Families with small flat-bottomed pools clean the floor with a pole and a hose, and soon tire of it. They want a cordless robotic pool cleaner that they can drop in, leave alone, and lift out with one hand.

The buyer is a brand that sells online at about 149 euros and takes 100,000 a year, at a factory cost of 35 euros. The cleaner travels by parcel post and must work out of the box. Most returns in this trade come from leaks, dirt that falls back into the pool, pumps that ran dry and cleaners that stay at one wall; none of these is acceptable. It works in chlorinated water and lies in the sun between runs. The owner must be able to empty it without tools, and it must drain by itself when lifted out.

The maker has a moulding shop with its own toolroom, machining, presses, welding and assembly lines. Its suppliers cover castings, springs, formed and powder metal, rubber, foam, textiles, coatings, electronics, motors and certified battery packs.

| Need | Target or limit |
|---|---|
| Floor covered in one run | 18 m² |
| Running time | 30 min |
| Rated power | 30 W, under 12 V |
| Charging | within 5 h from a 5 V, 1.5 A USB adapter |
| Sealing | IP68, at 2 m depth |
| Finest dirt held | 0.25 mm |
| Size as packed | 340 × 310 × 240 mm |
| Dry mass | 3.5 kg at most |
| Lifting, still full of water | 70 N at the grip |
| Moving blades | out of reach of a 12 mm test finger |
| Parcel drop | 0.8 m |

The designer's answer:

## What 30 watts must do

Half an hour at 30 W takes 15 Wh. That energy must lift dirt, move the machine and turn it round at walls. Out of the pool, the grip must carry 70 N: 29 N of cleaner and 41 N of water. Brim-full, the tray holds 45 N of water. At 2 m the seals see 0.2 bar.

## Driving and turning with one motor

1. **One pump cleans and propels.** Driven wheels would need more motors, gearboxes and shaft seals, which the 35 euros can't carry. They would also slip: at about 5.5 N of weight under water and a friction of 0.3 they pull 1.7 N. A pump jet pushes with an estimated 2.4 N whatever the floor is like. All three wheels therefore run free.

2. **The jet turns round, not the motor.** A reversed impeller would shut the inlet flap and stop the cleaning. The water leaves through a nozzle in a round head on top, which can turn endlessly. Vanes skew the jet by 15°, so the head always tries to turn: 2.4 N × sin 15° × 69.5 mm = 43 N mm.

3. **The handle senses the wall.** A gyroscope and a head motor would do this too, at the price of another drive. Instead, drag leans a buoyant handle back while the cleaner moves, and a pallet in its hub holds a lug on the head. At a wall the drag ends and the handle rises. Past 14° of lean the lug is free, and the head makes half a turn. The other hub holds it until the handle leans 29° the new way.

4. **The head runs on a small pivot.** On its 76 mm neck, the jet's push alone would cost 2.4 N × 0.3 × 38 mm = 27 N mm of the 43. A 6 mm acetal bush in the duct's hub brings all friction down to about 10 N mm. Centred, the neck stands 0.7 mm or more clear of its slip ring.

5. **The path curves one way only.** The front axle pivots at one end and skews by up to 12° when running forward. With a wheelbase of 242 mm this gives a radius of 242 / tan 12° = 1.14 m. Backward it runs straight, so it doesn't retrace its path.

## Keeping water out of the electrics

6. **Two cells in series.** One cell would have to give 8 A for 30 W; two give 4 A. A 7.4 V, 2.5 Ah pack holds 18.5 Wh.

7. **Everything electrical sits in one ABS pod.** No wire crosses a joint. The switch is a magnet that works a reed through the roof. Two stainless M4 heads take the charge and also sense water, to keep the pump from running dry. A wet film may bridge them, so the controller must also stop at a dry pump's low current, which isn't in the model yet. A 2.5 mm silicone cord seals the lid under nine screws.

8. **A direct-drive 550-size motor.** The 50 mm impeller runs with about 0.8 mm at its tips. It needs an estimated 0.043 N m at 4,600 rpm, or 21 W. The motor is rated at 0.045 N m and cut off at 0.075. Two lip seals run on its 3.175 mm shaft at only 0.76 m/s.

9. **A stainless motor mount.** About 9 W of the 30 turn to heat, mostly in the motor, which a plastic roof would keep in. The mount lies in the pump's inflow and carries motor and seals. Its flats, groove-free flange and seal seats come out of one metal injection mould, cheaper at this volume than turning and then milling each one.

## Where the dirt goes

10. **A mouth in the floor, a flat filter above.** An estimated 95 L/min through 102 × 25 mm gives 0.62 m/s. An EPDM flap closes the mouth when the pump stops. A filter bag would have to be turned inside out; a flat frame lifts out and rinses. Its 200 micron mesh lies under the bars, so suction presses it on.

11. **Drains with their own mesh.** Four windows of 16 × 10.2 mm near the nose empty the hull while equally fine mesh holds the dirt. Flaps close them in the water. Their sills stand 3 to 6 mm above the floor, so alone they would leave about 0.2 L inside. Five 10 mm weep holes in the floor let that out, under mesh that lies flush. They need no flaps: with mesh about 40% open they offer 157 mm² against the mouth's 2,550 mm², which takes the mouth from 0.62 to 0.58 m/s.

12. **Two steel bars keep it down.** Pod and float hold air. The bars weigh 418 g and displace 53 g of water, which adds 3.6 N. Without them under 2 N would rest on the wheels, less than the jet's thrust. Each bar is powder coated and welded into a dry pocket.

## Lifting and posting it

13. **The handle folds.** Upright it reaches 252 mm, too high for the carton; leaning 55° it stays within 210 mm. Two sliding locks park it upright for carrying. Each pivot cap takes 35 N, or 74 N in a sudden lift brim-full.

14. **Two side latches hold the tray.** Each takes about 29 N: half of 45 N of water and of some 13 N of tray, steel, filter and wheels. At the hook's root this gives 29 N × 12 mm on a section of 40 × 1.9 mm, about 14 MPa, which is low for ASA. A sudden lift can double it to 29 MPa, against a yield of some 40 MPa; but the root has no radius in the model, and a notch factor of 1.4 would reach yield. It needs a radius before release. The latches stand 1 mm proud of the hull, so a drop on the side lands on them first; that is to be tested.

## Making 100,000 a year

- **Hull, head, handle, latches:** injection-moulded ASA, which stands sun. The shells are straight-pull moulds with drafted walls.
- **Sliding pieces:** moulded acetal. Wheels and filter frame: PP. Impeller: glass-filled PP.
- **Flaps, foam and meshes:** cut on steel-rule dies, so they stay flat.
- **Ballast:** sawn from standard flat bar.
- **Bought:** motor, certified cell pack, shaft seals, O-rings, connectors, axles, clips, magnet and one size of tapping screw in four lengths.
- **Leads:** 0.75 mm² for motor and cells. The cell leads are 85 mm long, so the pack is plugged in outside the shell.

## Order of assembly

1. Fit lens and contacts to the pod shell, then the mount with its seals, the motor, and the impeller between two circlips.
2. Add board, plugs and cells; close the lid on its gasket; fit the switch slider.
3. Join the head's halves and trims. Close the handle's float and fit hub stops, caps and locks.
4. Set slip ring and head into the cover, screw on the retaining ring, then add handle, duct, pivot bush and pod.
5. Weld ballast lids, drain meshes and weep meshes into the tray. Fit flaps, squeegees and wheels, and lay in the filter.
6. Join the shells, push in each surround with its latch, and screw it from below through holes in the tray's ledges.

The owner opens two latches and lifts the cover off. For repair, the pod comes out with five screws.

## Check against the brief

| Target | Verdict |
|---|---|
| 18 m² | To be tested; 0.2 m/s × 1,800 s × 0.102 m = 37 m², so each spot is passed twice on average |
| 30 min | To be tested; 2.5 Ah / 4 A = 37 min |
| 30 W, under 12 V | Voltage met: 8.4 V at most. Power not shown: 7.4 V × 4 A = 29.6 W is an estimate, and a full pack draws about 29.6 × (8.4 / 7.4)³ = 43 W at first; the controller must hold the motor to 7.4 V |
| Charge in 5 h | To be tested; the charger draws 1.3 A, about 4 h; its clip has yet to be designed |
| IP68 at 2 m | To be tested |
| 0.25 mm dirt | Mesh is 0.2 mm; the frame's edge is to be tested, and whether dirt falls back past the shut inlet flap |
| Packed size | Not shown: the folded cleaner's 300 × 273 × 210 mm leaves 40 × 37 × 30 mm within 340 × 310 × 240 mm for carton and padding, still to be designed |
| 3.5 kg | Met: 3.0 kg |
| 70 N | To be tested on the whole handle; brim-full it would carry 74 N. A sudden lift can double that, so before release handle and pivot caps must hold 2 × 74 = 148 N in the test, or a full cleaner could fall on a foot |
| 12 mm finger | To be tested; the guard's gaps of 9.7 mm stop the finger's full width, but its tip is slimmer |
| 0.8 m drop | To be tested |
| Chlorine and sun | To be tested: chlorine ages acetal and NBR, so all acetal parts, shaft seals and O-rings need a long soak, or other materials; the pack's heat in the sun must be measured |
| 35 euros | Not costed, which must be done before release; one motor, the water-driven head and moulded snaps serve it |
| Emptying without tools | Met: two latches, and the filter lifts out |
| Turning at walls | To be tested |
| Draining by itself | To be tested on a full tray with dirt in it; only the trough behind the rear squeegee has no weep hole, and it keeps about 111 × 15 × 10 mm = 17 ml of the 4.6 L |

Weak spots still open:

- The handle needs about 0.15 m/s to swing over, and I expect only 0.2 to 0.3 m/s. A clogged filter eats into that: if the speed measured with one nears 0.15 m/s, the handle needs a broader face.
- On a full pack the motor runs above its rated torque for a while, at about 0.055 N m against 0.045, so the controller must limit its voltage.

design.py (build123d, millimetres) builds the pieces and their assembly, and ends with product, the parts list, where each made piece names the folder of its shop programs. Its other words: bodies: what moves as one, the first standing still; joins: how the copies of a body hold; joints: a tree, each at 0 in the pose drawn; after: joints that move first; holds_by: the pair that keeps a setting, or hand, or load; stops: copies that meet at the end of a range; followers: pushed along until they touch; rolls: how it runs on the floor; cables: drawn only; order: each copy with the way it comes from, and how far; show: about six seconds of the product at work; comes_out: pulls right out; along: threaded on before the wire is fixed; limbs: a latch, tab or flap that bends as part of its piece; carries: the load of its use; yearly: how many are made in a year; spec: the ratings, loads, sizes and flows of such a product; turn: leaves its place by turning; drives: what moves each axis. Part 1 of 3:

FILE: design.py
"""Cordless jet-driven pool floor cleaner. x across, y from nose to tail, origin on the floor under the pump's axis."""
from functools import cache
from math import cos, radians, sin, tan

from build123d import *


CUT, KEEP = Mode.SUBTRACT, Mode.INTERSECT
DRAFT = 0.6
PILOT, CLEAR, BOSS, WELL = 2.3, 3.2, 6.6, 6.6  # pilot, clearance hole, boss and head room of an ST2.9 screw

# Hull: both shells meet on one outline
WALL, TRAY_WALL, FLOOR_T, SEAM = 3, 3.5, 4.2, 72
BELLY, CHIN, FLOOR_STEP = 13, 16, (-24, -4)  # the underside behind and before its step
OUTLINE = [(0, -164), (25, -162), (50, -156), (72, -146), (93, -133), (109, -119), (120, -102), (126, -85), (130, -68), (134, -33),
           (135.5, 2), (134, 37), (130, 72), (125, 89), (119, 102), (109, 114), (92, 124), (65, 131), (33, 135), (0, 136)]
LIP, REBATE = (1.9, 3.4, 69), (1.4, 67)  # cover's lip: two insets and its foot; tray's rebate: inset and floor
BAY_X, BAY_Y, BAY_HALF = 106, 2, 70.8  # the latches' bays

# Cover
SKIRT = [(SEAM, 0), (100, 4), (130, 10)]  # height, inset
DECK_Z, DECK_ALONG, DECK_ACROSS, TAIL_DROP, SHOULDER_R, STEP = 124, 400, 500, 1.3, 6, 2.5
WING = [(70, 119.5, 370, 1.2), (85, 121.5, 365, 1.1), (102, 122.5, 370, 1.05), (122, 120, 385, 1.1), (145, 112, 400, 1.2)]  # x, height amidships, radius along y, tail drop
CREASE_X, CURL, CURL_Y, NOSE_R = 66, 6, -128, 150  # between the creases the deck curls down towards the nose
RIDGE = [(-168, 7.5, 2.5), (-159, 10.3, 2.5), (-149, 13.8, 2.5), (-137, 18, 2.5), (-125, 22.3, 2.5), (-109, 27.2, 2.5), (-86, 33, 2.5), (-55, 39.5, 2.5), (-25, 43.5, 2.5), (10, 45, 2.5), (45, 44, 2.5),
         (80, 41, 2.5), (115, 37, 2.6), (150, 32, 4)]  # y, x of the step, depth of the terrace beside it
FRONT_VALLEY = [(-166, 23.5, 5), (-157, 26.5, 5), (-147, 29.8, 5), (-136, 33.4, 5), (-124, 37.2, 5), (-110, 41.4, 5), (-96, 45.3, 5), (-84, 49, 5), (-75, 53.5, 5), (-69, 58.5, 4.6),
                (-65, 62.5, 3.2)]
REAR_VALLEY = [(65, 62.5, 3.2), (69, 59.5, 4.4), (76, 56.5, 5), (87, 53.5, 5), (105, 50.5, 5), (128, 47.5, 5.6), (150, 45, 8)]
PIVOT_Z, PIVOT_X, JOURNAL_R, PLAY = 141, 114, 9, 0.25
PEDESTAL_TOP = [(104, -33.5), (123.6, -33.5), (124, -20), (124, 20), (123.6, 33.5), (104, 33.5)]
PEDESTAL_FOOT, PEDESTAL_FOOT_Z = [(100.5, -97), (117, -80), (125.2, -34), (125.2, 34), (117, 74), (100.5, 88)], 105
CAP_SCREW_Y = 29.3
PANEL, PANEL_Y, PANEL_Z, PANEL_TILT = [(-17.5, -127), (17.5, -127), (33, -84), (-33, -84)], -84, 116.7, 10.5
CONTACTS, CONTACT_Z, LENS_AT, LENS_Z = [(-12.2, -119), (12.2, -119)], 110.2, (16, -94), 115.2
SLOT_HALF, SLOT_Y, SLOT_Z, SLOT_RIM, SWITCH_TRAVEL = 5.5, (-108, -90.5), 107, 2.6, 12
SLIDER_LONG, SLIDER_TAIL, MAGNET_Y, FINGER_Z = 20, 32, 11.5, 0.5
VENTS = [(18.6, -136.5, 19), (-39.5, 100, -7)]  # x, y, turn
COLLAR_R, COLLAR_Z = 40.4, (116, 131)
RIB_X, RIB_Y, RIB_Z = (60, 72, 84, 96), [(-104, -4), (4, 100)], 86  # the deck's ribs part at its summit, so that they trap no air
AIR_HOLES = [(x, y) for x in (-PIVOT_X, PIVOT_X) for y in (-14, 14)]  # under the caps
CLIP_LIP, CLIP_LIP_T = (4.3, 5.3, -125.5, -115), 1.2  # the lips over the charging clip's channel

# Tray
TRAY_SIDE, BILGE_R = [(SEAM, 0, 0), (50, 3, 0.7), (28, 9.5, 1.4), (6, 19.5, 2.4)], 10  # height, inset, shift to the tail
WHEEL_R, AXLE_D, FRONT_Y, REAR_Y, TRACK = 27, 5, -137, 105, 155
WHEEL_HALF, HUB_HALF = 9, 15
AXLE_THROAT = 4.8  # a rear axle is pressed through it into its seat
WELL_TOP, WELL_HALF, FRONT_WELL_Y, REAR_WELL_Y = 57.5, 17, -100, 68
NOSE_HALF, NOSE_Y, NOSE_Z, NOSE_SCREWS = 40, -92, 33, [(-30, -111), (30, -111)]
KINGPIN_X, STEER = 24, 12  # running forward, the front axle rolls along its slot and skews about its other end
AXLE_LONG, AXLE_END, AXLE_PAD = 60, 2.5, (-36.2, -21, FRONT_Y - 4, FRONT_Y + 17)  # its free end keeps 10 mm under the pad
NOTCHES = [(49, -138), (63, -132), (77, -124)]  # x, back of the slit
MOUTH_HALF, MOUTH_Y, MOUTH_Z = 51, (60, 85), 40
INLET_SCREWS = [(-36, 100), (36, 100)]
SQUEEGEES, GROOVE_Z, TOOTH = [(47, 10), (100, 8)], (19, 25), 13  # y and teeth of each; groove's mouth and floor; pitch
DRAIN_X, DRAIN_HALF, DRAIN_Y, DRAIN_Z = (93.5, -93.5), 10.5, (-102, -64), 21
DRAIN_WINDOWS, DRAIN_SCREW_X, DRAIN_SCREW_Y = [(-98, -87.8), (-86.2, -76)], 4.7, -69.5  # 650 mm2 in all
WEEPS = [(58, -100, CHIN), (-58, -100, CHIN), (84, 50, BELLY), (-84, 50, BELLY), (0, 8, BELLY)]  # x, y, underside; they empty the floor below the drains' sills
WEEP_D, WEEP_MESH_D = 10, 15
GATES, GATE_WELL, GATE_D = [(0, 115, BELLY), (-90, -43, CHIN), (90, -43, CHIN)], (11, 1.2), 4.6  # one sprue, in the tail's well, feeds the tray
LABEL = (-64, 64, -86, -36)
LEDGE_X, LEDGE_Z, BEAD, FLOOR_RIBS = 121, 50, 1.6, (-75, -54, -32, -11, 11, 32, 54, 75)
BALLAST, BALLAST_AT = (66, 31.75, 12.7), [(-63, 17.5), (63, 17.5)]  # 1 1/4 x 1/2 inch flat bar, lying low so that leaves pass over it
BALLAST_PLAY, BALLAST_WALL, BALLAST_RIM = 0.5, 2.4, 1.2
BALLAST_HEAD, DIRECTOR, LID_PIPS = 0.6, 0.4, (40, 16)  # room under the welded lid's rim, height of its energy director, pitch of its pips

# Filter
FILTER_Z, FILTER_CUP_R, FILTER_CUP_Z, MESH_T, FILTER_PITCH = (61.5, 64.5), 27, 24, 0.3, 42
FILTER_PLAY, FILTER_RIB, GRIP_Y, GRIP_Z = 0.8, 13, (-37, -5), 84

# Latches
FLANK_X, FLANK_ALONG, FLANK_UP, PLATE = 136.5, 400, 90, 2.8
SURROUND = [(67, 46.5), (69, 58), (69.8, 72), (68, 88), (60, 99), (45, 103.3), (22, 105), (0, 105.5)]  # y, z
SPLIT = [(54.5, 48.5), (54, 88), (0, 90)]
LATCH_FOOT = [(66.5, 43.5), (61, 34.5), (46, 29.5), (23, 27.2), (0, 26.5)]
HINGE_X, HINGE_Z, ARM_Y, LATCH_OPEN = 124.5, 98, (22, 36), 25
TAB_X, TAB_Y, TAB_Z = 114, 52, 98  # the surround is screwed up against the cover through a hole in the tray's ledge

# Jet head
HEAD_R, HEAD_Z, HEAD_SEAM, HEAD_WALL, NOZZLE_Y, NOZZLE_HALF = 68, 133, 144, 2.5, 69.5, 27
CROWN, CROWN_ACROSS = [(-75, 159), (-38, 160.8), (0, 161.3), (25, 161.6), (50, 162.5), (78, 163.8)], 1250  # y, z; radius across
TRIM_INNER = [(26.5, -45), (37.4, -35), (45, -23.5), (49.5, -9), (49.5, 5), (45.4, 17.4), (38, 30), (31.5, 46), (30, 58)]
TRIM_R, TRIM_TABS, TRIM_PEGS, CATCH_R, CATCH_Z = 65.5, (-22, 16), [(38, -45), (40, 42)], 63.6, 150
HEAD_SCREWS = [(-45, -33), (45, -33), (-47, 30), (47, 30)]
NECK_R, NECK_Z, NECK_SCREW_R, NECK_GAP = 38, 115, 33.8, 0.7
BUSH_D, BUSH_FLANGE, BUSH_Z, THRUST_Z, END_FLOAT = 6, 8.6, (136.2, 146.8), 138, 0.3  # the head turns on this pivot
VANE_X, JET_SKEW = (-19, -8, 3, 14), 15
SCROLL = [(-35, -35), (35, -35), (35, 20), (20, 90), (-20, 90), (-35, 20)]
UPPER_LUG, UPPER_LUG_Z, LUG_NOSE_R = [(66, -6), (80, 1), (90, 4.5), (90, 7.7), (78, 7.7), (65, 14)], (147.8, 150.3), 0.8
LOWER_LUG, LOWER_LUG_Z = [(62, -24), (78, -19), (89, -17), (89, -13.5), (80, -9), (72, -1), (65, 9)], (134, 137.5)

# Handle, in its own plane: x along the pivot, y out from it
LEAN, RIM, WEB = 55, 4, 1.25
ARCH_OUT = [(131.8, 0), (132, 26), (131, 45), (125.5, 62), (114.5, 78), (97, 92.5), (74, 101.5), (38, 108.5), (0, 110.5)]
ARCH_IN = [(97.5, 0), (97.5, 26), (96, 42), (89, 54), (76, 64.5), (41, 72), (0, 75)]
FLOAT_HALF, FLOAT_Z, FLOAT_HOLE_X = 75.5, (-7, 2.5), 66
JOURNAL_X, BORE_R, KEY_FLAT, KEY_LONG = (95.5, 132.5), 6.5, 4.8, 12
HUB_DISC_R, SPARE_TAB = 13, (-1.25, 1.25, -9.5, -6.5)
PALLET_R, PALLET_ARC = 14.4, (-29, 45)  # its back is an arc about the pivot
PALLET = [(4.6, 11), (5.2, 9.5), (11.3, 5), (11.3, -7)]  # tip of the wing, and the face that the lug rests on
WINDOW_HALF, LOCK_Y, LOCK_HALF, LOCK_TRAVEL = 10.5, 34.5, 10, 9.5
RAIL_X, RAIL_Y, RAIL_Z, TONGUE_HALF, CLICK_Y = 8.2, (27, 44.6), -2.2, 2.5, 29.5  # the lock's rails and its detent
CAP_R, CAP_RISE, STOP_Z = 24.5, 15, 149.7
BOLT_X, BOLT_HALF, BOLT_LONG = (-10.2, -7.7), 1.6, 3  # the lock's tooth, which enters a keyway in the cap's left side

# Pod and pump
POD, POD_CORNER = [(-19, -129), (19, -129), (39.5, -103), (39.5, -10), (16, 27), (-16, 27), (-39.5, -10), (-39.5, -103)], 12
POD_Z, POD_SEAM, POD_TOP, GASKET_Z, CORD = 66, 74, 96, 70, 2.5
GASKET_ROOM = 1.85  # between the floor of the lid's groove and the shell's tongue
LID_SCREWS = [(0, -134.5), (-44, -104), (44, -104), (-45, -58), (45, -58), (-45, -12), (45, -12), (-26.7, 20.5), (26.7, 20.5)]
DUCT_SCREWS, DUCT_Z, DUCT_SEAT_Z, SPIGOT = [(-45.5, -26), (45.5, -26), (0, 52)], (106.5, 109), 110, (7, 1.5)
POD_SCREWS, POD_SCREW_Z = [(-45.5, -82), (45.5, -82)], 99
MOTOR_Z, MOTOR_D, MOTOR_LONG, MOTOR_HOLES, SHAFT_D, SHAFT_FLAT = 97, 36, 57, [(-12.5, 0), (12.5, 0)], 3.175, 1.1  # 550-size face: two M3 at 25, boss 13
MOTOR_TAG_X = 10
MOUNT_R, MOUNT_T, PLUG_R, PLUG_FLAT, MOUNT_RING, RING_GROOVE = 21, 5, 15.75, 13, (36, 1.5), 1.15
SEAL_D, SEAL_T, SEAL_Z = 9.525, 3.175, 102.5  # 1/8 x 3/8 x 1/8 inch lip seal
IMPELLER_R, IMPELLER_Z, BLADES, PITCH, DUCT_R = 25, 114, 3, 20, 25.8  # 95 L/min, 2.4 N of thrust and 0.04 N m at 4600 rpm
BOARD, BOARD_Z, BOARD_T = [(-24, -112), (24, -112), (33, -101), (33, -76), (-33, -76), (-33, -101)], 84.4, 1.6
BOARD_SCREWS = [(-28, -81), (28, -81), (0, -107)]
VH_PITCH, VH_PIN_Z, VH_BACK, PH_PITCH, PH_HIGH = 3.96, 4.4, 19, 2, 8  # JST VH side-entry and PH top-entry connectors, mated
SOCKETS = {"Motor": (-19, -93, 2, VH_PITCH), "Cell": (-4, -93, 3, VH_PITCH), "Contact": (0, -100, 2, PH_PITCH)}  # x, y, poles, pitch
TERMINAL_TAB, TERMINAL_LONG = 6.8, 8
POST_D, GLAND = 8.4, (5.6, 1.4)  # a contact's O-ring is squeezed radially on its plain shank, so it seals whatever the clamping force
PACK_Y, PACK_Z, CELL_D, PACK_LONG = -43, 71, 18.6, 68  # two 18650 cells side by side in a sleeve
PACK_PLAY, SADDLE_X, PAD_T, PACK_LEAD_X = 0.4, 30, 3, 22


def both(points):
    """A right half's points and their mirror images, from right to left."""
    return points + [(-x, y) for x, y in reversed(points) if x]


def flipped(shape):
    return shape.mirror(Plane.YZ)


def paired(*shapes):
    """Shapes on the right, and their mirror images on the left."""
    return [*shapes, *map(flipped, shapes)]


def moved_in(points, inset, closed=True):
    """Points of an anticlockwise curve, each moved to its left."""
    curve = Edge.make_spline([Vector(p) for p in points], periodic=closed)
    return [Vector(p) + Vector(0, 0, 1).cross(curve.tangent_at(Vector(p))) * inset for p in points]


def polygon(points, z=0, r=0, inset=0):
    """An anticlockwise polygon at height z with round corners."""
    corners = []
    for a, b, c in zip(points[-1:] + points[:-1], points, points[1:] + points[:1]):
        m, n = (Vector(0, 0, 1).cross(Vector(q) - Vector(p)).normalized() for p, q in ((a, b), (b, c)))
        corners.append(Vector(*b, z) + (m + n) * (inset / (1 + m.dot(n))))
    face = Face(Wire.make_polygon(corners))
    return face.fillet_2d(r - inset, face.vertices()) if r > max(inset, 0) else face


def drawn(points, z0, z1, r=0, draft=DRAFT, inset=0):
    """A polygon drawn from z0 to z1, narrowing by its draft."""
    lean = abs(z1 - z0) * tan(radians(draft))
    face = polygon(points, z0, r, inset)
    if not draft:
        return Solid.extrude(face, (0, 0, z1 - z0))
    if r and r - inset - lean > 0.2:
        return Solid.extrude_taper(face if z1 > z0 else -face, (0, 0, z1 - z0), draft, False)
    return Solid.make_loft([face.outer_wire(), polygon(points, z1, r and r + lean, inset + lean).outer_wire()], True)


def block(x0, x1, y0, y1, z0, z1, r=0, draft=DRAFT, inset=0):
    return drawn([(x0, y0), (x1, y0), (x1, y1), (x0, y1)], z0, z1, r, draft, inset)


def pins(places, d, z0, z1, draft=DRAFT):
    """Round bosses or holes, d across at z0, narrowing towards z1."""
    high = abs(z1 - z0)
    planes = [Plane((x, y, z0), z_dir=(0, 0, z1 - z0)) for x, y in places]
    return [Solid.make_cone(d / 2, d / 2 - high * tan(radians(draft)), high, p) if draft else Solid.make_cylinder(d / 2, high, p) for p in planes]


def pilots(places, z0, z1):
    """Pilot holes for tapping screws, each with a lead-in."""
    return pins(places, PILOT + 0.1, z0, z1, 0.5) + pins(places, CLEAR, z0, z0 + (0.6 if z1 > z0 else -0.6), 40)


def turned(profile):
    """A solid of revolution about z, from (r, z) points."""
    return Solid.revolve(Face(Wire.make_polygon([(r, 0, z) for r, z in profile])), 360, Axis.Z)


def round_about(r, count, start=90):
    return [(r * cos(radians(start + 360 * k / count)), r * sin(radians(start + 360 * k / count))) for k in range(count)]


def poles(x, y, count, pitch):
    """A connector's pins, from left to right."""
    return [(x + pitch * (k - (count - 1) / 2), y) for k in range(count)]


def along_x(shapes):
    """Shapes drawn along z, laid along x: their x and y become y and z."""
    return [Plane.YZ * s for s in shapes]


ORIGIN = [(0, 0)]


# ---------------------------------------------------------------- hull
@cache
def hull_line(inset, z, shift=0):
    ring = OUTLINE[10:] + [(-x, y) for x, y in OUTLINE[-2:0:-1]] + OUTLINE[:10]
    marks = [0]
    for a, b in zip(ring, ring[1:] + ring[:1]):
        marks.append(marks[-1] + (Vector(a) - Vector(b)).length)
    return Wire([Edge.make_spline([p + Vector(0, shift, z) for p in moved_in(ring, inset)], periodic=True, parameters=marks)])


def bays(z0, z1, inset=0, draft=DRAFT):
    bay = block(BAY_X, 160, BAY_Y - BAY_HALF, BAY_Y + BAY_HALF, z0, z1, 5, draft, -inset)
    return paired(bay)


def chamber(inset, z0, z1, draft=0):
    """The outline less the latches' bays, drawn from z0 to z1."""
    lean = abs(z1 - z0) * tan(radians(draft))
    solid = Solid.make_loft([hull_line(inset, z0), hull_line(inset + lean, z1)], True)
    past = 1 if z1 > z0 else -1
    return solid.cut(*bays(z0 - past, z1 + past, inset - tan(radians(draft)), -draft))


def sag(y, radius, tail=TAIL_DROP):
    """The deck falls away from the middle, faster at the tail."""
    return y * y / (2 * radius) * (1 + (tail - 1) * max(y, 0) / 115)


def curl(x, y):
    reach = (y - x * x / (2 * NOSE_R) - CURL_Y) / (OUTLINE[0][1] - CURL_Y)
    return CURL * min(max(reach, 0), 1.2) ** 3 + 25 * max(reach - 1.2, 0)


def deck_z(x, y):
    return DECK_Z - sag(y, DECK_ALONG) - x * x / (2 * DECK_ACROSS) - curl(x, y)


def deck_section(y, wall):
    row = [(x, deck_z(x, y)) for x in (0, 22, 44)] + [(x, z - sag(y, r, tail)) for x, z, r, tail in WING]
    top = [Vector(x, y, z - wall) for x, z in both(row[::-1])]
    line = Edge.make_spline(top, parameters=[-p.X for p in top])
    return Wire([line, *Wire.make_polygon([top[-1], (top[-1].X, y, 40), (top[0].X, y, 40), top[0]], close=False).edges()])


def terrace_section(y, x, depth, above, bank, wall):
    """Across a sunk terrace of the deck: a soft step down at x from the level above, the floor, and the bank up to the wing."""
    x, bank = x - 0.5 * wall - 0.6, max(bank, x + 3.5) + 0.5 * wall
    above = above and max(above, depth - 4.5)
    at = lambda u, drop: Vector(u, y, deck_z(u, y) - drop - wall)
    a, b, c, d = at(x - 1.2, above - 0.6), at(x + 3.4, depth), at(bank, depth), at(bank + 8, -4.5 - curl(bank + 8, y))
    floor = at((b.X + c.X) / 2, depth) * 2 - (b + c) / 2
    return Wire([Edge.make_bezier(a, at(x + 1.6, above + 0.3), at(x + 1.4, depth), b), Edge.make_bezier(b, floor, c), Edge.make_bezier(c, at(bank + 2, depth), d),
                 *Wire.make_polygon([d, d + Vector(0, 0, 5), (a.X, y, d.Z + 5 + (d.X - a.X) / 10), a], close=False).edges()])


def panel_plane(drop=0):
    return Plane((0, PANEL_Y, PANEL_Z - drop), (1, 0, 0), (0, -sin(radians(PANEL_TILT)), cos(radians(PANEL_TILT))))


def clip_channel(wall):
    """The channel for the charging clip; with a wall, its underside."""
    return panel_plane(4.6 + wall * 0.7) * block(-4.5, 4.5, -50, -28.5, 0, 12, 0, -12, -wall * 0.6)


def pedestal(wall):
    """The ridge that carries one journal of the handle."""
    ends = lambda points, by: [(x, y - by if y > 0 else y + by) for x, y in points]
    foot, top = polygon(ends(PEDESTAL_FOOT, 0.9 * wall), PEDESTAL_FOOT_Z - wall, 0, wall), polygon(ends(PEDESTAL_TOP, -0.7 * wall), PIVOT_Z - wall, 0, wall)
    ridge = Solid.make_loft([foot.outer_wire(), top.outer_wire()], True)
    if not wall:
        ridge = ridge.fillet(1.5, [e for e in ridge.edges() if PEDESTAL_FOOT_Z + 1 < e.center().Z < PIVOT_Z - 1 and abs(e.center().Y) > 40])
    return ridge.cut(Solid.make_cylinder(JOURNAL_R + PLAY + wall, 40, Plane((95, 0, PIVOT_Z), z_dir=(1, 0, 0))))


@cache
def cover_body(wall=0):
    """The cover as one solid; with a wall, the room inside it."""
    with BuildPart() as body:
        loft([Face(hull_line(inset + wall, z - wall / 3)) for z, inset in SKIRT])
        add(Solid.make_loft([deck_section(y, wall * 1.03) for y in (-170, -160, -148, -134, -116, -90, -50, 0, 50, 100, 150)]), mode=KEEP)
        fillet([e for e in body.edges() if e.bounding_box().min.Z > SEAM + 5], SHOULDER_R - wall)
        for levels, above, bank in (([RIDGE], 0, CREASE_X), ([FRONT_VALLEY, REAR_VALLEY], STEP, CREASE_X - 2.4)):
            add(paired(*[Solid.make_loft([terrace_section(*row, above, bank, wall) for row in rows]) for rows in levels]), mode=CUT)
        add(paired(pedestal(wall)))
        with BuildPart() as panel:
            add(drawn(PANEL, 98 - wall, 120, 11, 3, wall * 0.8 - 0.6))
            split(bisect_by=panel_plane(wall * 0.85), keep=Keep.BOTTOM)
            if not wall:
                fillet(panel.faces().sort_by(Axis.Z)[-1].edges(), 0.8)
        add(clip_channel(wall), mode=CUT)
    return body.part


def flank_outline(points, x, grow=0):
    """A smooth line through (y, z) points and their mirror images, at x."""
    return Edge.make_spline([Vector(x, p.X, p.Y) for p in moved_in(both(points), -grow, False)])


def latch_notches():
    """Where the surrounds lie in the cover's skirt."""
    line = flank_outline(SURROUND, 112, 0.4)
    notch = Pos(0, BAY_Y) * Solid.extrude(Face(Wire([line, Edge.make_line(line @ 1, line @ 0)])), (40, 0, 0))
    return paired(notch)


TAB_SCREWS = [(x, BAY_Y + y) for x in (TAB_X, -TAB_X) for y in (-TAB_Y, TAB_Y)]
CAP_SCREWS = [(x, y) for x in (-PIVOT_X, PIVOT_X) for y in (-CAP_SCREW_Y, CAP_SCREW_Y)]


def under_lips(grow=0):
    """The windows through which the mould reaches the underside of the channel's lips."""
    return paired(block(*CLIP_LIP, 110, 98, 0, -DRAFT, -grow).split(panel_plane(CLIP_LIP_T - grow), Keep.BOTTOM))


def make_cover():
    with BuildPart() as ribs:
        add(bays(SEAM, 140, LIP[1], -DRAFT))
        add(bays(SEAM, 141, 1.1), mode=CUT)
        # keepers behind the latches' pins, and webs to the surrounds' bosses
        add(paired(*[block(BAY_X - 2, HINGE_X - 2.25, y - 0.8, y + 0.8, HINGE_Z - 3, 140, 0, -0.5) for y in (BAY_Y - ARM_Y[1] - 2, BAY_Y + ARM_Y[1] + 2)]))
        add(paired(*[block(BAY_X - 2, x, y - 0.8, y + 0.8, TAB_Z + 1, 140, 0, -0.5) for x, y in TAB_SCREWS[:2]]))
        add(pins(DUCT_SCREWS, BOSS, DUCT_SEAT_Z, 125, -DRAFT) + pins(POD_SCREWS, BOSS, POD_SCREW_Z, 120, -DRAFT) + pins(TAB_SCREWS, BOSS - 0.4, TAB_Z, 140, -DRAFT))
        add(paired(*[block(x - 0.9, x + 0.9, *y, RIB_Z, 130, 0, -DRAFT) for x in RIB_X for y in RIB_Y]))
        # the slot's rim and a rib behind it hold the switch slider down over its whole travel
        add(block(-SLOT_HALF, SLOT_HALF, *SLOT_Y, SLOT_Z, 120, 1, -1, -SLOT_RIM))
        add(block(-0.9, 0.9, SLOT_Y[1] + 1, SLOT_Y[0] + SWITCH_TRAVEL + SLIDER_TAIL + 1, SLOT_Z, 125, 0, -DRAFT))
        add(cover_body(WALL / 2), mode=KEEP)
    with BuildPart() as cover:
        add(cover_body())
        add([cover_body(WALL), *latch_notches()], mode=CUT)
        # ribs, the tapered lip that enters the tray and holds the filter down, and the collar for the head's slip ring
        collar = turned([(0, COLLAR_Z[0]), (COLLAR_R + 2.8, COLLAR_Z[0]), (COLLAR_R + 3, 121), (COLLAR_R + 2.8, COLLAR_Z[1]), (0, COLLAR_Z[1])])
        lip = block(CLIP_LIP[0], CLIP_LIP[1] + 1, *CLIP_LIP[2:], 100, 120, 0, 0).split(panel_plane(), Keep.BOTTOM).split(panel_plane(CLIP_LIP_T), Keep.TOP)
        add([ribs.part, collar, *paired(lip)])
        add(chamber(LIP[0], SEAM, LIP[2], 8).fuse(chamber(LIP[0], SEAM, SEAM + 12, 6)).cut(chamber(LIP[1] - 0.1, LIP[2] - 1, SEAM + 13, DRAFT)))
        openings = pins(ORIGIN, 2 * COLLAR_R + 0.4, COLLAR_Z[1], COLLAR_Z[0])
        # switch slot, holes for contacts and lens, air vents
        openings += [block(-SLOT_HALF, SLOT_HALF, *SLOT_Y, SLOT_Z - 1, 120, 1, -1), *pins(CONTACTS, POST_D + 0.1, 103, 114, -1), *pins([LENS_AT], 10.5, 108, 118, -1), *pins([(0, -48)], 3, 114, 124, 0)]
        openings += [Pos(x, y) * Rot(0, 0, -turn) * block(-1, 1, -4.5, 4.5, deck_z(x, y) - 9, deck_z(x, y) + 4, 0, -1) for x, y, turn in VENTS]
        openings += under_lips() + pins(AIR_HOLES, 2.4, PIVOT_Z - WALL - 1, PIVOT_Z, 0)
        openings += pins(CAP_SCREWS, CLEAR, PIVOT_Z - WALL - 1, PIVOT_Z, 0) + pins(TAB_SCREWS, CLEAR + 0.4, TAB_Z, TAB_Z + 14)
        openings += pilots(TAB_SCREWS[::2], TAB_Z + 14, TAB_Z + 28) + pilots(TAB_SCREWS[1::2], TAB_Z + 14, TAB_Z + 25)
        add(openings + pilots(DUCT_SCREWS, DUCT_SEAT_Z, DUCT_SEAT_Z + 7.1) + pilots(POD_SCREWS, POD_SCREW_Z, POD_SCREW_Z + 8.5), mode=CUT)
    return cover.part


# ---------------------------------------------------------------- tray
@cache
def tray_skin(wall=0):
    with BuildPart() as skin:
        loft([Face(hull_line(inset + wall * (1 + (SEAM - z) / 700), z + wall / 3 * (z == SEAM), shift)) for z, inset, shift in TRAY_SIDE])
        with BuildSketch(Plane.YZ):
            with BuildLine():
                floor = wall * FLOOR_T / TRAY_WALL
                (y0, y1), chin, belly = FLOOR_STEP, CHIN + floor, BELLY + floor
                Bezier((y0, chin), ((y0 + y1) / 2, chin), ((y0 + y1) / 2, belly), (y1, belly))
                Polyline((y1, belly), (200, belly), (200, 0), (-200, 0), (-200, chin), (y0, chin))
            make_face()
        extrude(amount=150, both=True, mode=CUT)
        fillet([e for e in skin.edges() if max((e @ t).Z for t in (0, 0.5, 1)) < chin + 0.1 and abs((e @ 0).X + (e @ 1).X) + abs((e @ 0.5).Y) > 50], BILGE_R - wall)
    return skin.part


def squeegee_half(teeth):
    return teeth * TOOTH / 2 - 0.6


@cache
def tray_body(wall=0):
    """The tray as one solid; with a wall, the room inside it."""
    most, thin, low = wall * 0.85, wall * 0.6, BELLY - 2
    sides = [block(TRACK / 2 - WELL_HALF, TRACK / 2 + WELL_HALF, REAR_WELL_Y, 160, low, WELL_TOP + most, 9, 1, -most), block(106, 140, 83, 93, low, 27 + thin, 2, 3, -thin)]
    for x, y in NOTCHES:
        sides += [block(x - 2.8, x + 2.8, -175, y, low, 32 + thin, 1.8, 2, -thin), block(x - 5.2, x + 5.2, -175, y + 16, low, 24 + thin, 3, 4, -thin)]
    if wall:  # walls round the axles' seats and the latches' bays
        sides += [block(TRACK / 2 - 23, TRACK / 2 + 23, REAR_Y - 2.6, REAR_Y + 2.6, low, WHEEL_R + 2.5 + most, 0, 1, -most), bays(low, SEAM + 2, wall + 0.5)[0]]
    middle = [block(-WELL_HALF, WELL_HALF, -190, FRONT_WELL_Y, NOSE_Z - 1, WELL_TOP + most, 5, 1, -most), block(-NOSE_HALF, NOSE_HALF, -190, NOSE_Y, low, NOSE_Z + most, 5, 1, -most),
              *[block(x - DRAIN_HALF, x + DRAIN_HALF, *DRAIN_Y, low, DRAIN_Z + thin, 3, 2, -most) for x in DRAIN_X], block(-MOUTH_HALF, MOUTH_HALF, *MOUTH_Y, low, MOUTH_Z, 7, 2, -most)]
    for y, teeth in SQUEEGEES:
        half = squeegee_half(teeth)
        middle += [block(-half - 0.4, half + 0.4, y - 5, y + 5, low, GROOVE_Z[0] + thin, 0, 3, -most), block(-half + 0.1, half - 0.1, y - 1.4, y + 1.4, GROOVE_Z[0] - 1, GROOVE_Z[1] + thin, 0, DRAFT, -thin)]
    with BuildPart() as body:
        add(tray_skin(wall))
        add(paired(*sides) + middle, mode=CUT)
    return body.part


def upper_bays():
    """The latches' bays above the ledges."""
    return bays(SEAM + 1, LEDGE_Z + WALL, -0.2)


def axle_seat():
    """A rear axle snaps up into this keyhole."""
    with BuildPart() as seat:
        with BuildSketch(Plane.YZ.offset(TRACK / 2 - 22.8)):
            with Locations((REAR_Y, WHEEL_R)):
                Circle(AXLE_D / 2)
                Polygon((-3, -19), (3, -19), (AXLE_THROAT / 2, -0.7), (-AXLE_THROAT / 2, -0.7), align=None)
        extrude(amount=45.6)
    return seat.part


BALLAST_TOP = BELLY + FLOOR_T + BALLAST[2] + BALLAST_HEAD + BALLAST_RIM
DRAIN_TOP = DRAIN_Z + TRAY_WALL * 0.6
DRAIN_SCREWS = [(x + side * DRAIN_SCREW_X, DRAIN_SCREW_Y) for x in DRAIN_X for side in (-1, 1)]


def round_ballast(z0, z1, grow, draft=DRAFT):
    return block(-BALLAST[0] / 2, BALLAST[0] / 2, -BALLAST[1] / 2, BALLAST[1] / 2, z0, z1, 0, draft, -grow)


def pad_hollow(grow=0):
    """Cores out the front axle's pad from inside."""
    return block(*AXLE_PAD, NOSE_Z + 4, WHEEL_R + 2.6 + WALL - grow, 0, 1, 2.5 - grow)


def make_tray():
    floor = BELLY + FLOOR_T
    with BuildPart() as tray:
        add(tray_body())
        add(tray_body(TRAY_WALL), mode=CUT)
        # the latches' bays, the rebate for filter and cover, the rear axles' seats
        add(bays(BELLY - 2, LEDGE_Z + WALL, 0.5) + upper_bays() + paired(axle_seat()), mode=CUT)
        add(chamber(REBATE[0], REBATE[1], SEAM + 1, -DRAFT), mode=CUT)
        # a ribbed ledge with a bead for each latch's hook
        ledge = [block(BAY_X - 1, LEDGE_X, BAY_Y - 62, BAY_Y + 62, LEDGE_Z + WALL, LEDGE_Z, 0, 0), block(LEDGE_X - 4.2, LEDGE_X, BAY_Y - 24, BAY_Y + 24, LEDGE_Z, LEDGE_Z - BEAD, 0, 45)]
        for y in (BAY_Y - 27, BAY_Y + 27):
            ledge.append(Solid.make_loft([polygon([(BAY_X - 1.5, y - t), (x, y - t), (x, y + t), (BAY_X - 1.5, y + t)], z).outer_wire() for x, t, z in ((LEDGE_X - 1, 1.1, LEDGE_Z), (BAY_X + 0.5, 0.8, 26))], True))
        # two ramps on it turn the hanging latch outward as the cover comes down
        for y in (BAY_Y - 12, BAY_Y + 12):
            ledge.append(Solid.make_loft([polygon([(BAY_X - 0.8, y - t), (x, y - t), (x, y + t), (BAY_X - 0.8, y + t)], z).outer_wire() for x, t, z in ((LEDGE_X, 1.1, LEDGE_Z + WALL), (BAY_X + 0.5, 0.8, SEAM - 1))], True))
        # pockets for the ballast, bosses and the front axle's bearings
        inside = pins(INLET_SCREWS, BOSS, GROOVE_Z[1] + 1, MOUTH_Z)
        inside.append(block(-48, 48, INLET_SCREWS[0][1] - 1, INLET_SCREWS[0][1] + 1, GROOVE_Z[1] + 1, MOUTH_Z))
        inside += pins(NOSE_SCREWS, BOSS, NOSE_Z + 1, NOSE_Z + 10) + pins(DRAIN_SCREWS, BOSS, DRAIN_Z + 1, DRAIN_Z + 12.5) + pins([(KINGPIN_X, FRONT_Y)], 10, NOSE_Z + 1, NOSE_Z + 8)
        inside += [block(*AXLE_PAD, NOSE_Z + 1, WHEEL_R + 2.6), block(AXLE_PAD[0], KINGPIN_X + AXLE_END - AXLE_LONG - 0.4, *AXLE_PAD[2:], NOSE_Z + 1, WHEEL_R - 1.5)]
        inside += [block(x - 1, x + 1, -82, FLOOR_STEP[0] - 5, CHIN + 2, CHIN + 22) for x in FLOOR_RIBS]
        pocket = round_ballast(floor, BALLAST_TOP, BALLAST_PLAY + BALLAST_WALL).cut(round_ballast(floor, BALLAST_TOP, BALLAST_PLAY, -DRAFT))
        x, y = BALLAST[0] / 2 + 0.8, BALLAST[1] / 2 + 0.8
        crush_ribs = pins([(u * a, v * b) for a, b in ((x, y / 2), (x / 2, y)) for u in (-1, 1) for v in (-1, 1)], 1.6, floor, floor + BALLAST[2] - 2)
        inside += [Pos(*place) * s for place in BALLAST_AT for s in (pocket, *crush_ribs)]
        # ribs in the wells keep the rear wheels in place
        guides = [block(*sorted((TRACK / 2 + side * (HUB_HALF + 1.2), TRACK / 2 + side * (WELL_HALF + 1))), REAR_Y + dy - 0.9, REAR_Y + dy + 0.9, WHEEL_R - 6, WELL_TOP + 1, 0, -0.5)
                  for side in (-1, 1) for dy in (-3.9, 3.9)]
        add(paired(*ledge, *guides) + inside)
        holes = [pad_hollow()] + pilots(INLET_SCREWS, MOUTH_Z, GROOVE_Z[1] + 3) + pilots(NOSE_SCREWS, NOSE_Z, NOSE_Z + 8) + pilots(DRAIN_SCREWS, DRAIN_Z, DRAIN_Z + 10.5)
        holes += pins([(KINGPIN_X, FRONT_Y)], 4.4, NOSE_Z, NOSE_Z + 5.5) + pins(TAB_SCREWS, 8, LEDGE_Z, LEDGE_Z + WALL, 0)
        # underside: the label's panel, the wells of three gates and the drains' windows
        holes += [block(*LABEL, CHIN - 1, CHIN + 0.4, 4, 0), *[pins([(x, y)], GATE_WELL[0], z, z + GATE_WELL[1], 65)[0] for x, y, z in GATES]]
        holes += [block(x - DRAIN_HALF + 2.5, x + DRAIN_HALF - 2.5, *y, DRAIN_Z, DRAIN_TOP, 2, 0) for x in DRAIN_X for y in DRAIN_WINDOWS]
        # weep holes, each with a seat that lays its mesh flush with the floor
        for x, y, z in WEEPS:
            holes += pins([(x, y)], WEEP_D, z - 1, z + FLOOR_T, 1) + pins([(x, y)], WEEP_MESH_D + 0.4, z + FLOOR_T + 1, z + FLOOR_T - MESH_T)
        add(holes, mode=CUT)
        add([pins([(x, y)], GATE_D, z + GATE_WELL[1], z, 1)[0] for x, y, z in GATES])
    return tray.part


def make_nose_plate():
    """Closes the step under the nose and holds the front axle."""
    top, half = NOSE_Z, NOSE_HALF - 0.3
    with BuildPart() as plate:
        add(pins(NOSE_SCREWS, WELL + 4.6, CHIN, top, 1) + pins([(KINGPIN_X, FRONT_Y)], 9.6, CHIN, WHEEL_R - 5))
        add(block(-WELL_HALF - 2.6, WELL_HALF + 2.6, -170, FRONT_WELL_Y + 2.6, CHIN, top - 0.3, 7))
        add(tray_skin(WALL / 2), mode=KEEP)
        add(tray_skin().cut(tray_skin(WALL - 0.4)))
        add(block(-half, half, -190, NOSE_Y - 0.3, BELLY - 1, top, 5, 1.2), mode=KEEP)
        add(block(-WELL_HALF, WELL_HALF, -190, FRONT_WELL_Y, BELLY - 1, top + 1, 5, -DRAFT), mode=CUT)
        # room for the axle's pivot block, and the slot in which its free end skews
        add(block(WELL_HALF - 2, KINGPIN_X, FRONT_Y - 6.5, FRONT_Y + 7, WHEEL_R - 5, top + 1, 0, -1), mode=CUT)
        swing = (KINGPIN_X + WELL_HALF + 2.6) * tan(radians(STEER))
        add(block(-WELL_HALF - 4, -WELL_HALF + 2, FRONT_Y - 2.55, FRONT_Y + swing + 2.55, WHEEL_R - 2.7, top + 1, 0, -DRAFT), mode=CUT)
        add(pins([(KINGPIN_X, FRONT_Y)], 4.4, WHEEL_R - 5, CHIN - 1), mode=CUT)
        add(pins(NOSE_SCREWS, WELL + 0.4, BELLY - 1, top - 2.5) + pins(NOSE_SCREWS, CLEAR, top - 3, top, 0), mode=CUT)
    return plate.part


def make_axle_block():
    """One end of the front axle turns in it; it pivots between tray and nose plate"""
    with BuildPart() as pivot:
        with BuildSketch(Plane.XZ):
            Polygon((0, -8.6), (1.5, -8.6), (1.9, -8.1), (2, -5), (4.3, -5), (4.5, 0), (4.3, 5.8), (2, 5.8), (1.9, 10), (1.5, 10.5), (0, 10.5), align=None)
        revolve(axis=Axis.Z)
        add(along_x(pins(ORIGIN, 8.2, 0, HUB_HALF + 0.2 - KINGPIN_X, 0)))
        add(along_x(pins(ORIGIN, AXLE_D + 0.4, -9, AXLE_END + 0.2, 0.55)), mode=CUT)
    return pivot.part


def make_wheel():
    """A crowned tread on a thin web, with ribs on both sides."""
    half, hub = WHEEL_HALF, HUB_HALF
    with BuildPart() as wheel:
        with BuildSketch(Plane.XZ):
            with BuildLine():
                tread = ThreePointArc((WHEEL_R - 2.2, -half + 1), (WHEEL_R, 0), (WHEEL_R - 2.2, half - 1))
                upper = [(23.6, half - 1), (23.3, 1), (19.9, 1), (19.7, half), (18.2, half), (18, 1), (4.9, 1), (4.6, hub), (3.2, hub), (2.8, hub - 0.5)]
                Polyline(tread @ 1, *upper, (2.62, 0), *[(r, -z) for r, z in reversed(upper)], tread @ 0)
            make_face()
        revolve(axis=Axis.Z)
        for way in (1, -1):
            with PolarLocations(0, 12):
                add(block(19, 24, -0.7, 0.7, 0, way * (half - 1.2)))
            with PolarLocations(0, 6):
                add(block(4.2, 18.8, -0.75, 0.75, 0, way * (half - 3)))
    return wheel.part


def make_squeegee(teeth):
    """A slit blade; its thick back is pressed into a groove of the tray."""
    half, slit = squeegee_half(teeth), 1.2
    with BuildPart() as squeegee:
        with BuildSketch(Plane.YZ):
            Polygon((-0.6, 1), (0.6, 1), (0.8, GROOVE_Z[0] - 1), (1.6, GROOVE_Z[0]), (1.6, GROOVE_Z[1]), (-1.6, GROOVE_Z[1]), (-1.6, GROOVE_Z[0]), (-0.8, GROOVE_Z[0] - 1), align=None)
        extrude(amount=half, both=True)
        with GridLocations(TOOTH, 0, teeth - 1, 1):
            Box(slit, 4, 2 * (GROOVE_Z[0] - 3), mode=CUT)
    return squeegee.part


def make_front_squeegee():
    return make_squeegee(SQUEEGEES[0][1])


def make_rear_squeegee():
    return make_squeegee(SQUEEGEES[1][1])


FLAP_T, CLAMP_T, COLLAR_D = 1.5, 3.2, 5.2
INLET_FLAP = (-MOUTH_HALF - 2, MOUTH_HALF + 2, MOUTH_Y[0] - 2, INLET_SCREWS[0][1] + 5)
DRAIN_FLAP = (1 - DRAIN_HALF, DRAIN_HALF - 1, DRAIN_Y[0] + 1, DRAIN_Y[1] - 0.9)
DRAIN_PAIR = [(side * DRAIN_SCREW_X, DRAIN_SCREW_Y) for side in (-1, 1)]


def make_flap(sides, screws, corner):
    """A non-return flap, clamped along one edge"""
    with BuildPart() as flap:
        with BuildSketch():
            add(polygon([(sides[0], sides[2]), (sides[1], sides[2]), (sides[1], sides[3]), (sides[0], sides[3])], 0, corner))
            with Locations(screws):
                Circle(COLLAR_D / 2 + 0.1, mode=CUT)
        extrude(amount=FLAP_T)
    return flap.part


def make_inlet_flap():
    return make_flap(INLET_FLAP, INLET_SCREWS, 5)


def make_drain_flap():
    return make_flap(DRAIN_FLAP, DRAIN_PAIR, 2.5)


def make_drain_mesh():
    """As fine as the filter, so that the dirt stays in when the hull empties"""
    with BuildPart() as mesh:
        add(block(0.7 - DRAIN_HALF, DRAIN_HALF - 0.7, DRAIN_WINDOWS[0][0] - 1.8, DRAIN_WINDOWS[1][1] + 1.8, 0, MESH_T, 4, 0))
    return mesh.part


def make_weep_mesh():
    """Lies flush in the tray's floor, so that no sill holds water back"""
    with BuildPart() as mesh:
        add(pins(ORIGIN, WEEP_MESH_D, 0, MESH_T, 0))
    return mesh.part


def make_clamp(screws):
    """Holds a flap down; its collars stop the squeeze at a fifth"""
    span = screws[1][0] - screws[0][0]
    places = [(-span / 2, 0), (span / 2, 0)]
    with BuildPart() as clamp:
        with BuildSketch():
            SlotCenterToCenter(span + (24 if span > 30 else 0.6), 8)
        extrude(amount=CLAMP_T - 0.8 * FLAP_T)
        add(pins(places, COLLAR_D, 0, CLAMP_T, 0))
        add(pins(places, CLEAR, 0, CLAMP_T, 0), mode=CUT)
    return clamp.part


def make_inlet_clamp():
    return make_clamp(INLET_SCREWS)


def make_drain_clamp():
    return make_clamp(DRAIN_PAIR)


def make_ballast():
    with BuildPart() as bar:
        Box(*BALLAST, align=(Align.CENTER, Align.CENTER, Align.MIN))
    return bar.part


def make_ballast_lid():
    """Welded on all round by ultrasound, it keeps the bar dry; its rim locates it"""
    ridge = BALLAST_PLAY + BALLAST_WALL / 2
    with BuildPart() as lid:
        add(round_ballast(0, 2, BALLAST_PLAY + BALLAST_WALL - 0.2))
        add(round_ballast(0, -BALLAST_RIM, BALLAST_PLAY, 10))
        add(round_ballast(0, -BALLAST_RIM, -1.2, -3), mode=CUT)
        # it stands on its energy director until that melts; four pips melt down onto the bar with it and hold the bar
        add(round_ballast(0, -DIRECTOR, ridge + 0.35, 30).cut(round_ballast(0, -DIRECTOR, ridge - 0.35, -30)))
        with GridLocations(*LID_PIPS, 2, 2):
            add(pins(ORIGIN, 2, 0, -BALLAST_RIM - BALLAST_HEAD - DIRECTOR, 15))
    return lid.part

# ---------------------------------------------------------------- filter
def make_filter_frame():
    """The mesh lies under its bars, so that the suction presses it on and the dirty side is smooth."""
    low, high = FILTER_Z
    with BuildPart() as ribs:
        add([block(k * FILTER_PITCH - 1.2, k * FILTER_PITCH + 1.2, -170, 170, high, high + FILTER_RIB) for k in range(-2, 3)])
        add([block(-140, 140, k * FILTER_PITCH - 1.2, k * FILTER_PITCH + 1.2, high, high + FILTER_RIB) for k in range(-2, 3)])
        add(chamber(6.4, high - 1, high + FILTER_RIB + 1, 6), mode=KEEP)
        add([pod_prism(-14, high + FILTER_RIB + 1, high - 1, 6), block(-9, 9, 30, DUCT_SCREWS[2][1] + 9, high + FILTER_RIB + 1, POD_SEAM - 1.5, 0, 6)], mode=CUT)
        # two tabs to lift it by
        grip = block(2 * FILTER_PITCH - 1.4, 2 * FILTER_PITCH + 1.4, *GRIP_Y, high, GRIP_Z)
        add(paired(grip.fillet(6, grip.edges().filter_by(Axis.X).group_by(Axis.Z)[-1])))
    with BuildPart() as windows:
        with BuildSketch(Plane.XY.offset(low - 1)):
            with Locations((0, -FILTER_PITCH / 2)), GridLocations(FILTER_PITCH, FILTER_PITCH, 6, 7):
                RectangleRounded(FILTER_PITCH - 3, FILTER_PITCH - 3, 2)
            Circle(FILTER_CUP_R + 6, mode=CUT)
        extrude(amount=5)
        add(chamber(13, low - 2, high + 3), mode=KEEP)
    with BuildPart() as frame:
        add(chamber(REBATE[0] + FILTER_PLAY, REBATE[1], LIP[2] - 0.2))
        add(chamber(5, REBATE[1], low, 6))
        add(chamber(6.8, LIP[2] + 1, high, 6), mode=CUT)
        add([w for w in windows.solids() if w.volume > 300], mode=CUT)
        # ribs on the clean side bear the suction; in the middle the pod's lid backs the bars
        add(ribs.part)
        add(pins(ORIGIN, 2 * FILTER_CUP_R, low, FILTER_CUP_Z, 2))
        add(pins(ORIGIN, 2 * FILTER_CUP_R - 3.8, high, FILTER_CUP_Z + 2, 2), mode=CUT)
    return frame.part


def make_filter_mesh():
    with BuildPart() as mesh:
        add(chamber(8, 0, MESH_T))
        Cylinder(FILTER_CUP_R + 0.3, 2, mode=CUT)
    return mesh.part


# ---------------------------------------------------------------- latches
@cache
def flank(depth=0):
    """All that lies deeper than this under the latch's doubly curved face."""
    centre, r = FLANK_X - FLANK_UP, FLANK_UP - depth
    a, b, c = ((centre + r * cos(radians(t)), 0, SEAM + r * sin(radians(t))) for t in (-48, 0, 40))
    section = Face(Wire([Edge.make_three_point_arc(a, b, c), *Wire.make_polygon([c, (90, 0, c[2]), (90, 0, a[2]), a], close=False).edges()]))
    axis = Axis((FLANK_X - FLANK_ALONG, 0, 0), (0, 0, 1))
    return Solid.revolve(section.rotate(axis, -14), 28, axis)


def split_line(gap):
    """The line between surround and latch, from the middle of the top to the rear; the surround lies on the plus side of the gap."""
    (y0, z0), (y1, z1), (_, top) = SPLIT
    return [(0, top + gap), (y1 + gap, z1 + gap), (y0 + gap, z0 + gap), (80, z0 - 8 + gap)]


def latch_side(gap):
    """All that lies on the latch's side of the split, drawn along x."""
    points = split_line(gap)
    with BuildPart() as side:
        with BuildSketch(Plane.YZ.offset(110)) as outline:
            Polygon(*both([(80, 10), *points[::-1]]), align=None)
            fillet([v for v in outline.vertices() if 50 < abs(v.X) < 60 and v.Y > 80], 7 + gap)
            fillet([v for v in outline.vertices() if 50 < abs(v.X) < 60 and 45 < v.Y < 52], 6 - gap)
        extrude(amount=40)
    return side.part


def latch_blank():
    """The outline that surround and latch share, with its curved face."""
    ring = both(SURROUND) + [(-y, z) for y, z in LATCH_FOOT[:-1]] + LATCH_FOOT[::-1]
    with BuildPart() as blank:
        with BuildSketch(Plane.YZ.offset(110)):
            with BuildLine():
                Spline(*ring, periodic=True)
            make_face()
        extrude(amount=40)
        add(flank(), mode=KEEP)
    return blank.part


def make_surround():
    with BuildPart() as back:
        for side in (-1, 1):
            # a slotted tab with two webs for its screw, and a seat for the latch's pin
            y = side * TAB_Y
            add(along_x([block(y - 5.5, y + 5.5, TAB_Z - 2.5, TAB_Z, TAB_X - 4, 140, 0, -0.5)] + [block(y + dy - 0.7, y + dy + 0.7, TAB_Z - 6.5, TAB_Z - 1, TAB_X, 140, 0, -0.5) for dy in (-4.6, 4.6)]))
            add(along_x([block(y - CLEAR / 2, y + CLEAR / 2, TAB_Z - 4, TAB_Z + 2, TAB_X, TAB_X - 5, 0, -1)]) + pins([(TAB_X, y)], CLEAR, TAB_Z - 4, TAB_Z + 2, 0), mode=CUT)
            y = side * (ARM_Y[1] + 1.7)
            add(along_x([block(y - 1.4, y + 1.4, HINGE_Z - 5, HINGE_Z + 4.4, HINGE_X - 2.2, 140, 0, -DRAFT)]))
            add(along_x([block(y - 3, y + 3, HINGE_Z - 2.2, HINGE_Z + 2.2, HINGE_X - 3, HINGE_X, 0, 1)]), mode=CUT)
            add(Solid.make_cylinder(2.2, 6, Plane((HINGE_X, y - 3, HINGE_Z), z_dir=(0, 1, 0))), mode=CUT)
        add(flank(PLATE / 2), mode=KEEP)
    with BuildPart() as surround:
        add(latch_blank())
        add(latch_side(0.85), mode=CUT)
        fillet(surround.faces().filter_by(GeomType.TORUS).edges(), 0.9)
        add(flank(PLATE), mode=CUT)
        add(back.part)
    return surround.part


HOOK_HALF, HOOK_Z, BARB = 20, LEDGE_Z - BEAD - 0.05, 1.15


def make_latch():
    with BuildPart() as back:
        # hook under the tray's ledge
        with BuildSketch(Plane.XZ):
            tip, foot = LEDGE_X - 7.2, LEDGE_X - 2.55
            Polygon((tip, HOOK_Z - 1.5), (140, HOOK_Z - 1.9), (140, HOOK_Z + 0.25), (foot, HOOK_Z), (foot - BARB, HOOK_Z + BARB), (foot - 1.9, HOOK_Z + BARB), (tip, HOOK_Z - 0.5), align=None)
        extrude(amount=HOOK_HALF, both=True)
        add(along_x([block(-HOOK_HALF, HOOK_HALF, 30, 60, 140, 110, 0, DRAFT)]), mode=KEEP)
        # two goose-neck arms, each with a pin
        for side in (-1, 1):
            y0, y1 = sorted(side * y for y in ARM_Y)
            with BuildSketch(Plane.XZ.offset(-y1)):
                Polygon((HINGE_X - 1.5, 82.2), (140, 81.9), (140, 88.6), (131.6, 88.6), (129, 85), (HINGE_X + 1.5, 85), (HINGE_X + 1.2, HINGE_Z + 1.5), (HINGE_X - 1.5, HINGE_Z + 1.5), align=None)
            arm = extrude(amount=y1 - y0, mode=Mode.PRIVATE)
            add(arm & along_x([block(y0, y1, 70, 110, 134, 120)])[0])
            pin = Solid.make_cylinder(2, 6, Plane((HINGE_X, side * (ARM_Y[1] - 1), HINGE_Z), z_dir=(0, side, 0)))
            add(pin.cut(block(HINGE_X + 1.1, 140, y0, y1, 90, 110, 0, 0)))
        # two ribs; their feet butt on the ledge when the latch is flush
        add(along_x([block(y - 1, y + 1, LEDGE_Z - 0.5, z, 140, x) for y in (-29, 29) for x, z in ((126, 82.5), (LEDGE_X, LEDGE_Z + 6))]))
        add(flank(PLATE / 2).cut(block(HINGE_X + 4, 150, -60, 60, 80, 110, 0, 0).cut(latch_side(-0.85))), mode=KEEP)
    with BuildPart() as latch:
        add(latch_blank())
        add(latch_side(-0.85), mode=KEEP)
        fillet(latch.faces().filter_by(GeomType.TORUS).edges(), 0.9)
        add(flank(PLATE), mode=CUT)
        add(back.part)
    return latch.part


# ---------------------------------------------------------------- jet head
def head_line(inset, z):
    """A circle drawn out into the nozzle."""
    r, turn = HEAD_R - inset, radians(44.5)
    a, corner = (r * cos(turn), r * sin(turn), z), (NOZZLE_HALF - inset * 0.41, NOZZLE_Y - inset, z)
    left = lambda p: (-p[0], p[1], p[2])
    return Wire([Edge.make_three_point_arc(left(a), (0, -r, z), a), *Wire.make_polygon([a, corner, left(corner), left(a)], close=False).edges()])


@cache
def crown(drop=0):
    """All that lies under the head's top face, lowered by drop."""
    sections = []
    for y, z in CROWN:
        a, b, c = ((x, y, z - drop - x * x / (2 * CROWN_ACROSS)) for x in (-80, 0, 80))
        sections.append(Wire([Edge.make_three_point_arc(a, b, c), *Wire.make_polygon([c, (80, y, 130), (-80, y, 130), a], close=False).edges()]))
    return Solid.make_loft(sections)


def trim_outline(grow, z0, z1):
    inner = [(p.X, p.Y) for p in moved_in(TRIM_INNER, grow, False)]
    r = TRIM_R + grow
    with BuildPart() as prism:
        with BuildSketch(Plane.XY.offset(z0)) as outline:
            with BuildLine():
                edge = Spline(*inner)
                front, rear = (r * cos(radians(-63.5)), r * sin(radians(-63.5))), (r * cos(radians(46)), r * sin(radians(46)))
                Line(edge @ 0, front)
                ThreePointArc(front, (r, 0), rear)
                Polyline(rear, (30.5 - grow, 62.3 + 2.4 * grow), edge @ 1)
            make_face()
            fillet([v for v in outline.vertices() if v.Y < -40], 2.5 + grow)
        extrude(amount=z1 - z0)
    return prism.part


def at_tabs(shape):
    return [Rot(0, 0, a) * shape for a in TRIM_TABS]


def nozzle_mouth(z0, z1):
    return block(-NOZZLE_HALF + 3.5, NOZZLE_HALF - 3.5, NOZZLE_Y - 6, NOZZLE_Y + 3, z0, z1, 0, 1)


def lug_pad(lug, z0, z1):
    """The wall beside a lug leans the other way, so that the mould can reach the lug."""
    return (pins(ORIGIN, 2 * HEAD_R + 0.4, z0, z1)[0] & drawn([(55, lug[0][1]), (75, lug[0][1]), (75, lug[-1][1]), (55, lug[-1][1])], z0, z1)).cut(*pins(ORIGIN, 2 * HEAD_R - 3, z0, z1, 0))


@cache
def head_top_body(wall=0):
    with BuildPart() as body:
        loft([Face(head_line(wall, HEAD_SEAM - wall / 3)), Face(head_line(wall + 0.4, 166))], ruled=True)
        add(crown(wall * 1.28), mode=KEEP)
        if not wall:
            fillet([e for e in body.edges() if e.bounding_box().min.Z > 150], 1.6)
    return body.part


def make_head_top():
    with BuildPart() as ribs:
        add(pins(HEAD_SCREWS, BOSS - 0.2, HEAD_SEAM - 3, 165, -DRAFT) + pins(ORIGIN, BOSS - 0.2, BUSH_Z[1], 165, -DRAFT))
        # scroll wall round the duct, and vanes that skew the jet so that it turns the head
        foot = HEAD_Z + HEAD_WALL + 0.4
        scroll = drawn(SCROLL, foot, 165, 18, -DRAFT, -0.7).cut(drawn(SCROLL, foot, 165, 18, DRAFT, 0.7))
        add(scroll & block(-60, 60, -60, NOZZLE_Y - HEAD_WALL - 1.5, foot, 165, 0, -DRAFT))
        with Locations([(x, 55) for x in VANE_X]):
            add(Rot(0, 0, -JET_SKEW) * block(-0.6, 0.6, -12, 11, foot, 165, 0, -DRAFT))
        catches = at_tabs(block(CATCH_R, HEAD_R - 2, -5.5, 5.5, CATCH_Z, 165, 0, -DRAFT))
        add(catches + [flipped(s) for s in catches])
        add(crown(2.4), mode=KEEP)
    with BuildPart() as top:
        add(head_top_body())
        add(head_top_body(HEAD_WALL), mode=CUT)
        add(nozzle_mouth(HEAD_SEAM - 1, 170) & crown(3), mode=CUT)
        add(ribs.part)
        # seats and holes for the trims
        seat = trim_outline(0.2, 150, 170).cut(crown(1.2))
        holes = [seat, *at_tabs(block(CATCH_R - 2.4, CATCH_R - 0.05, -4.3, 4.3, CATCH_Z + 2, 165, 0, 0)), *pins(TRIM_PEGS, 3.2, 150, 165, 0)]
        add(holes + [flipped(s) for s in holes], mode=CUT)
        # five air vents
        add(pins([round_about(56.5, 37, -90)[k] for k in range(-2, 3)], 3.8, 150, 165, -1), mode=CUT)
        # the upper lug with its rib; the nose that meets the pallets is round
        lug = drawn(UPPER_LUG, *UPPER_LUG_Z, 0, 0)
        add(lug.fillet(LUG_NOSE_R, [e for e in lug.edges() if abs(e.center().Z - sum(UPPER_LUG_Z) / 2) > 1 and e.center().Y > UPPER_LUG[3][1] - 0.1]))
        add(lug_pad(UPPER_LUG, UPPER_LUG_Z[0], HEAD_SEAM))
        add(Solid.make_loft([polygon([(66.5, 4 - t), (x, 4.6 - t), (x, 4.6 + t), (66.5, 4 + t)], z).outer_wire() for x, t, z in ((82, 1, UPPER_LUG_Z[0]), (69, 0.8, HEAD_SEAM + 0.5))], True))
        add(pilots(HEAD_SCREWS, HEAD_SEAM - 3, 154) + pilots(ORIGIN, BUSH_Z[1], 158), mode=CUT)
    return top.part


def make_right_trim():
    """Lies in a seat of the head's top, on two pegs and two barbed tabs."""
    with BuildPart() as under:
        with BuildSketch(Plane.XZ):
            face = CATCH_R - 0.15
            Polygon((face - 1.1, CATCH_Z - 2), (face, CATCH_Z - 2), (face + 0.95, CATCH_Z - 0.5), (face + 0.95, CATCH_Z - 0.05), (face, CATCH_Z - 0.05), (face - 0.2, 165), (face - 1.5, 165), align=None)
        tab = extrude(amount=4, both=True, mode=Mode.PRIVATE)
        add(at_tabs(tab & block(50, 70, -4, 4, 165, 140)) + pins(TRIM_PEGS, 3, 165, 154.5))
        add(crown(0.3), mode=KEEP)
    with BuildPart() as trim:
        add(trim_outline(0, 150, 170))
        add(crown(-0.6), mode=KEEP)
        fillet([e for e in trim.edges() if e.bounding_box().min.Z > 155], 0.6)
        add(crown(1.2), mode=CUT)
        add(at_tabs(block(CATCH_R - 0.25, HEAD_R, -4.2, 4.2, 150, 170, 0, 0)), mode=CUT)
        add(under.part)
    return trim.part


def make_left_trim():
    with BuildPart() as trim:
        add(flipped(make_right_trim()))
    return trim.part


NECK_SCREWS = round_about(NECK_SCREW_R, 3, -90)


@cache
def bowl_body(wall=0):
    with BuildPart() as body:
        loft([Face(head_line(wall + 0.8, HEAD_Z + wall)), Face(head_line(wall, HEAD_SEAM + wall / 3))], ruled=True)
        fillet(body.faces().sort_by(Axis.Z)[0].edges(), 3 - wall)
    return body.part
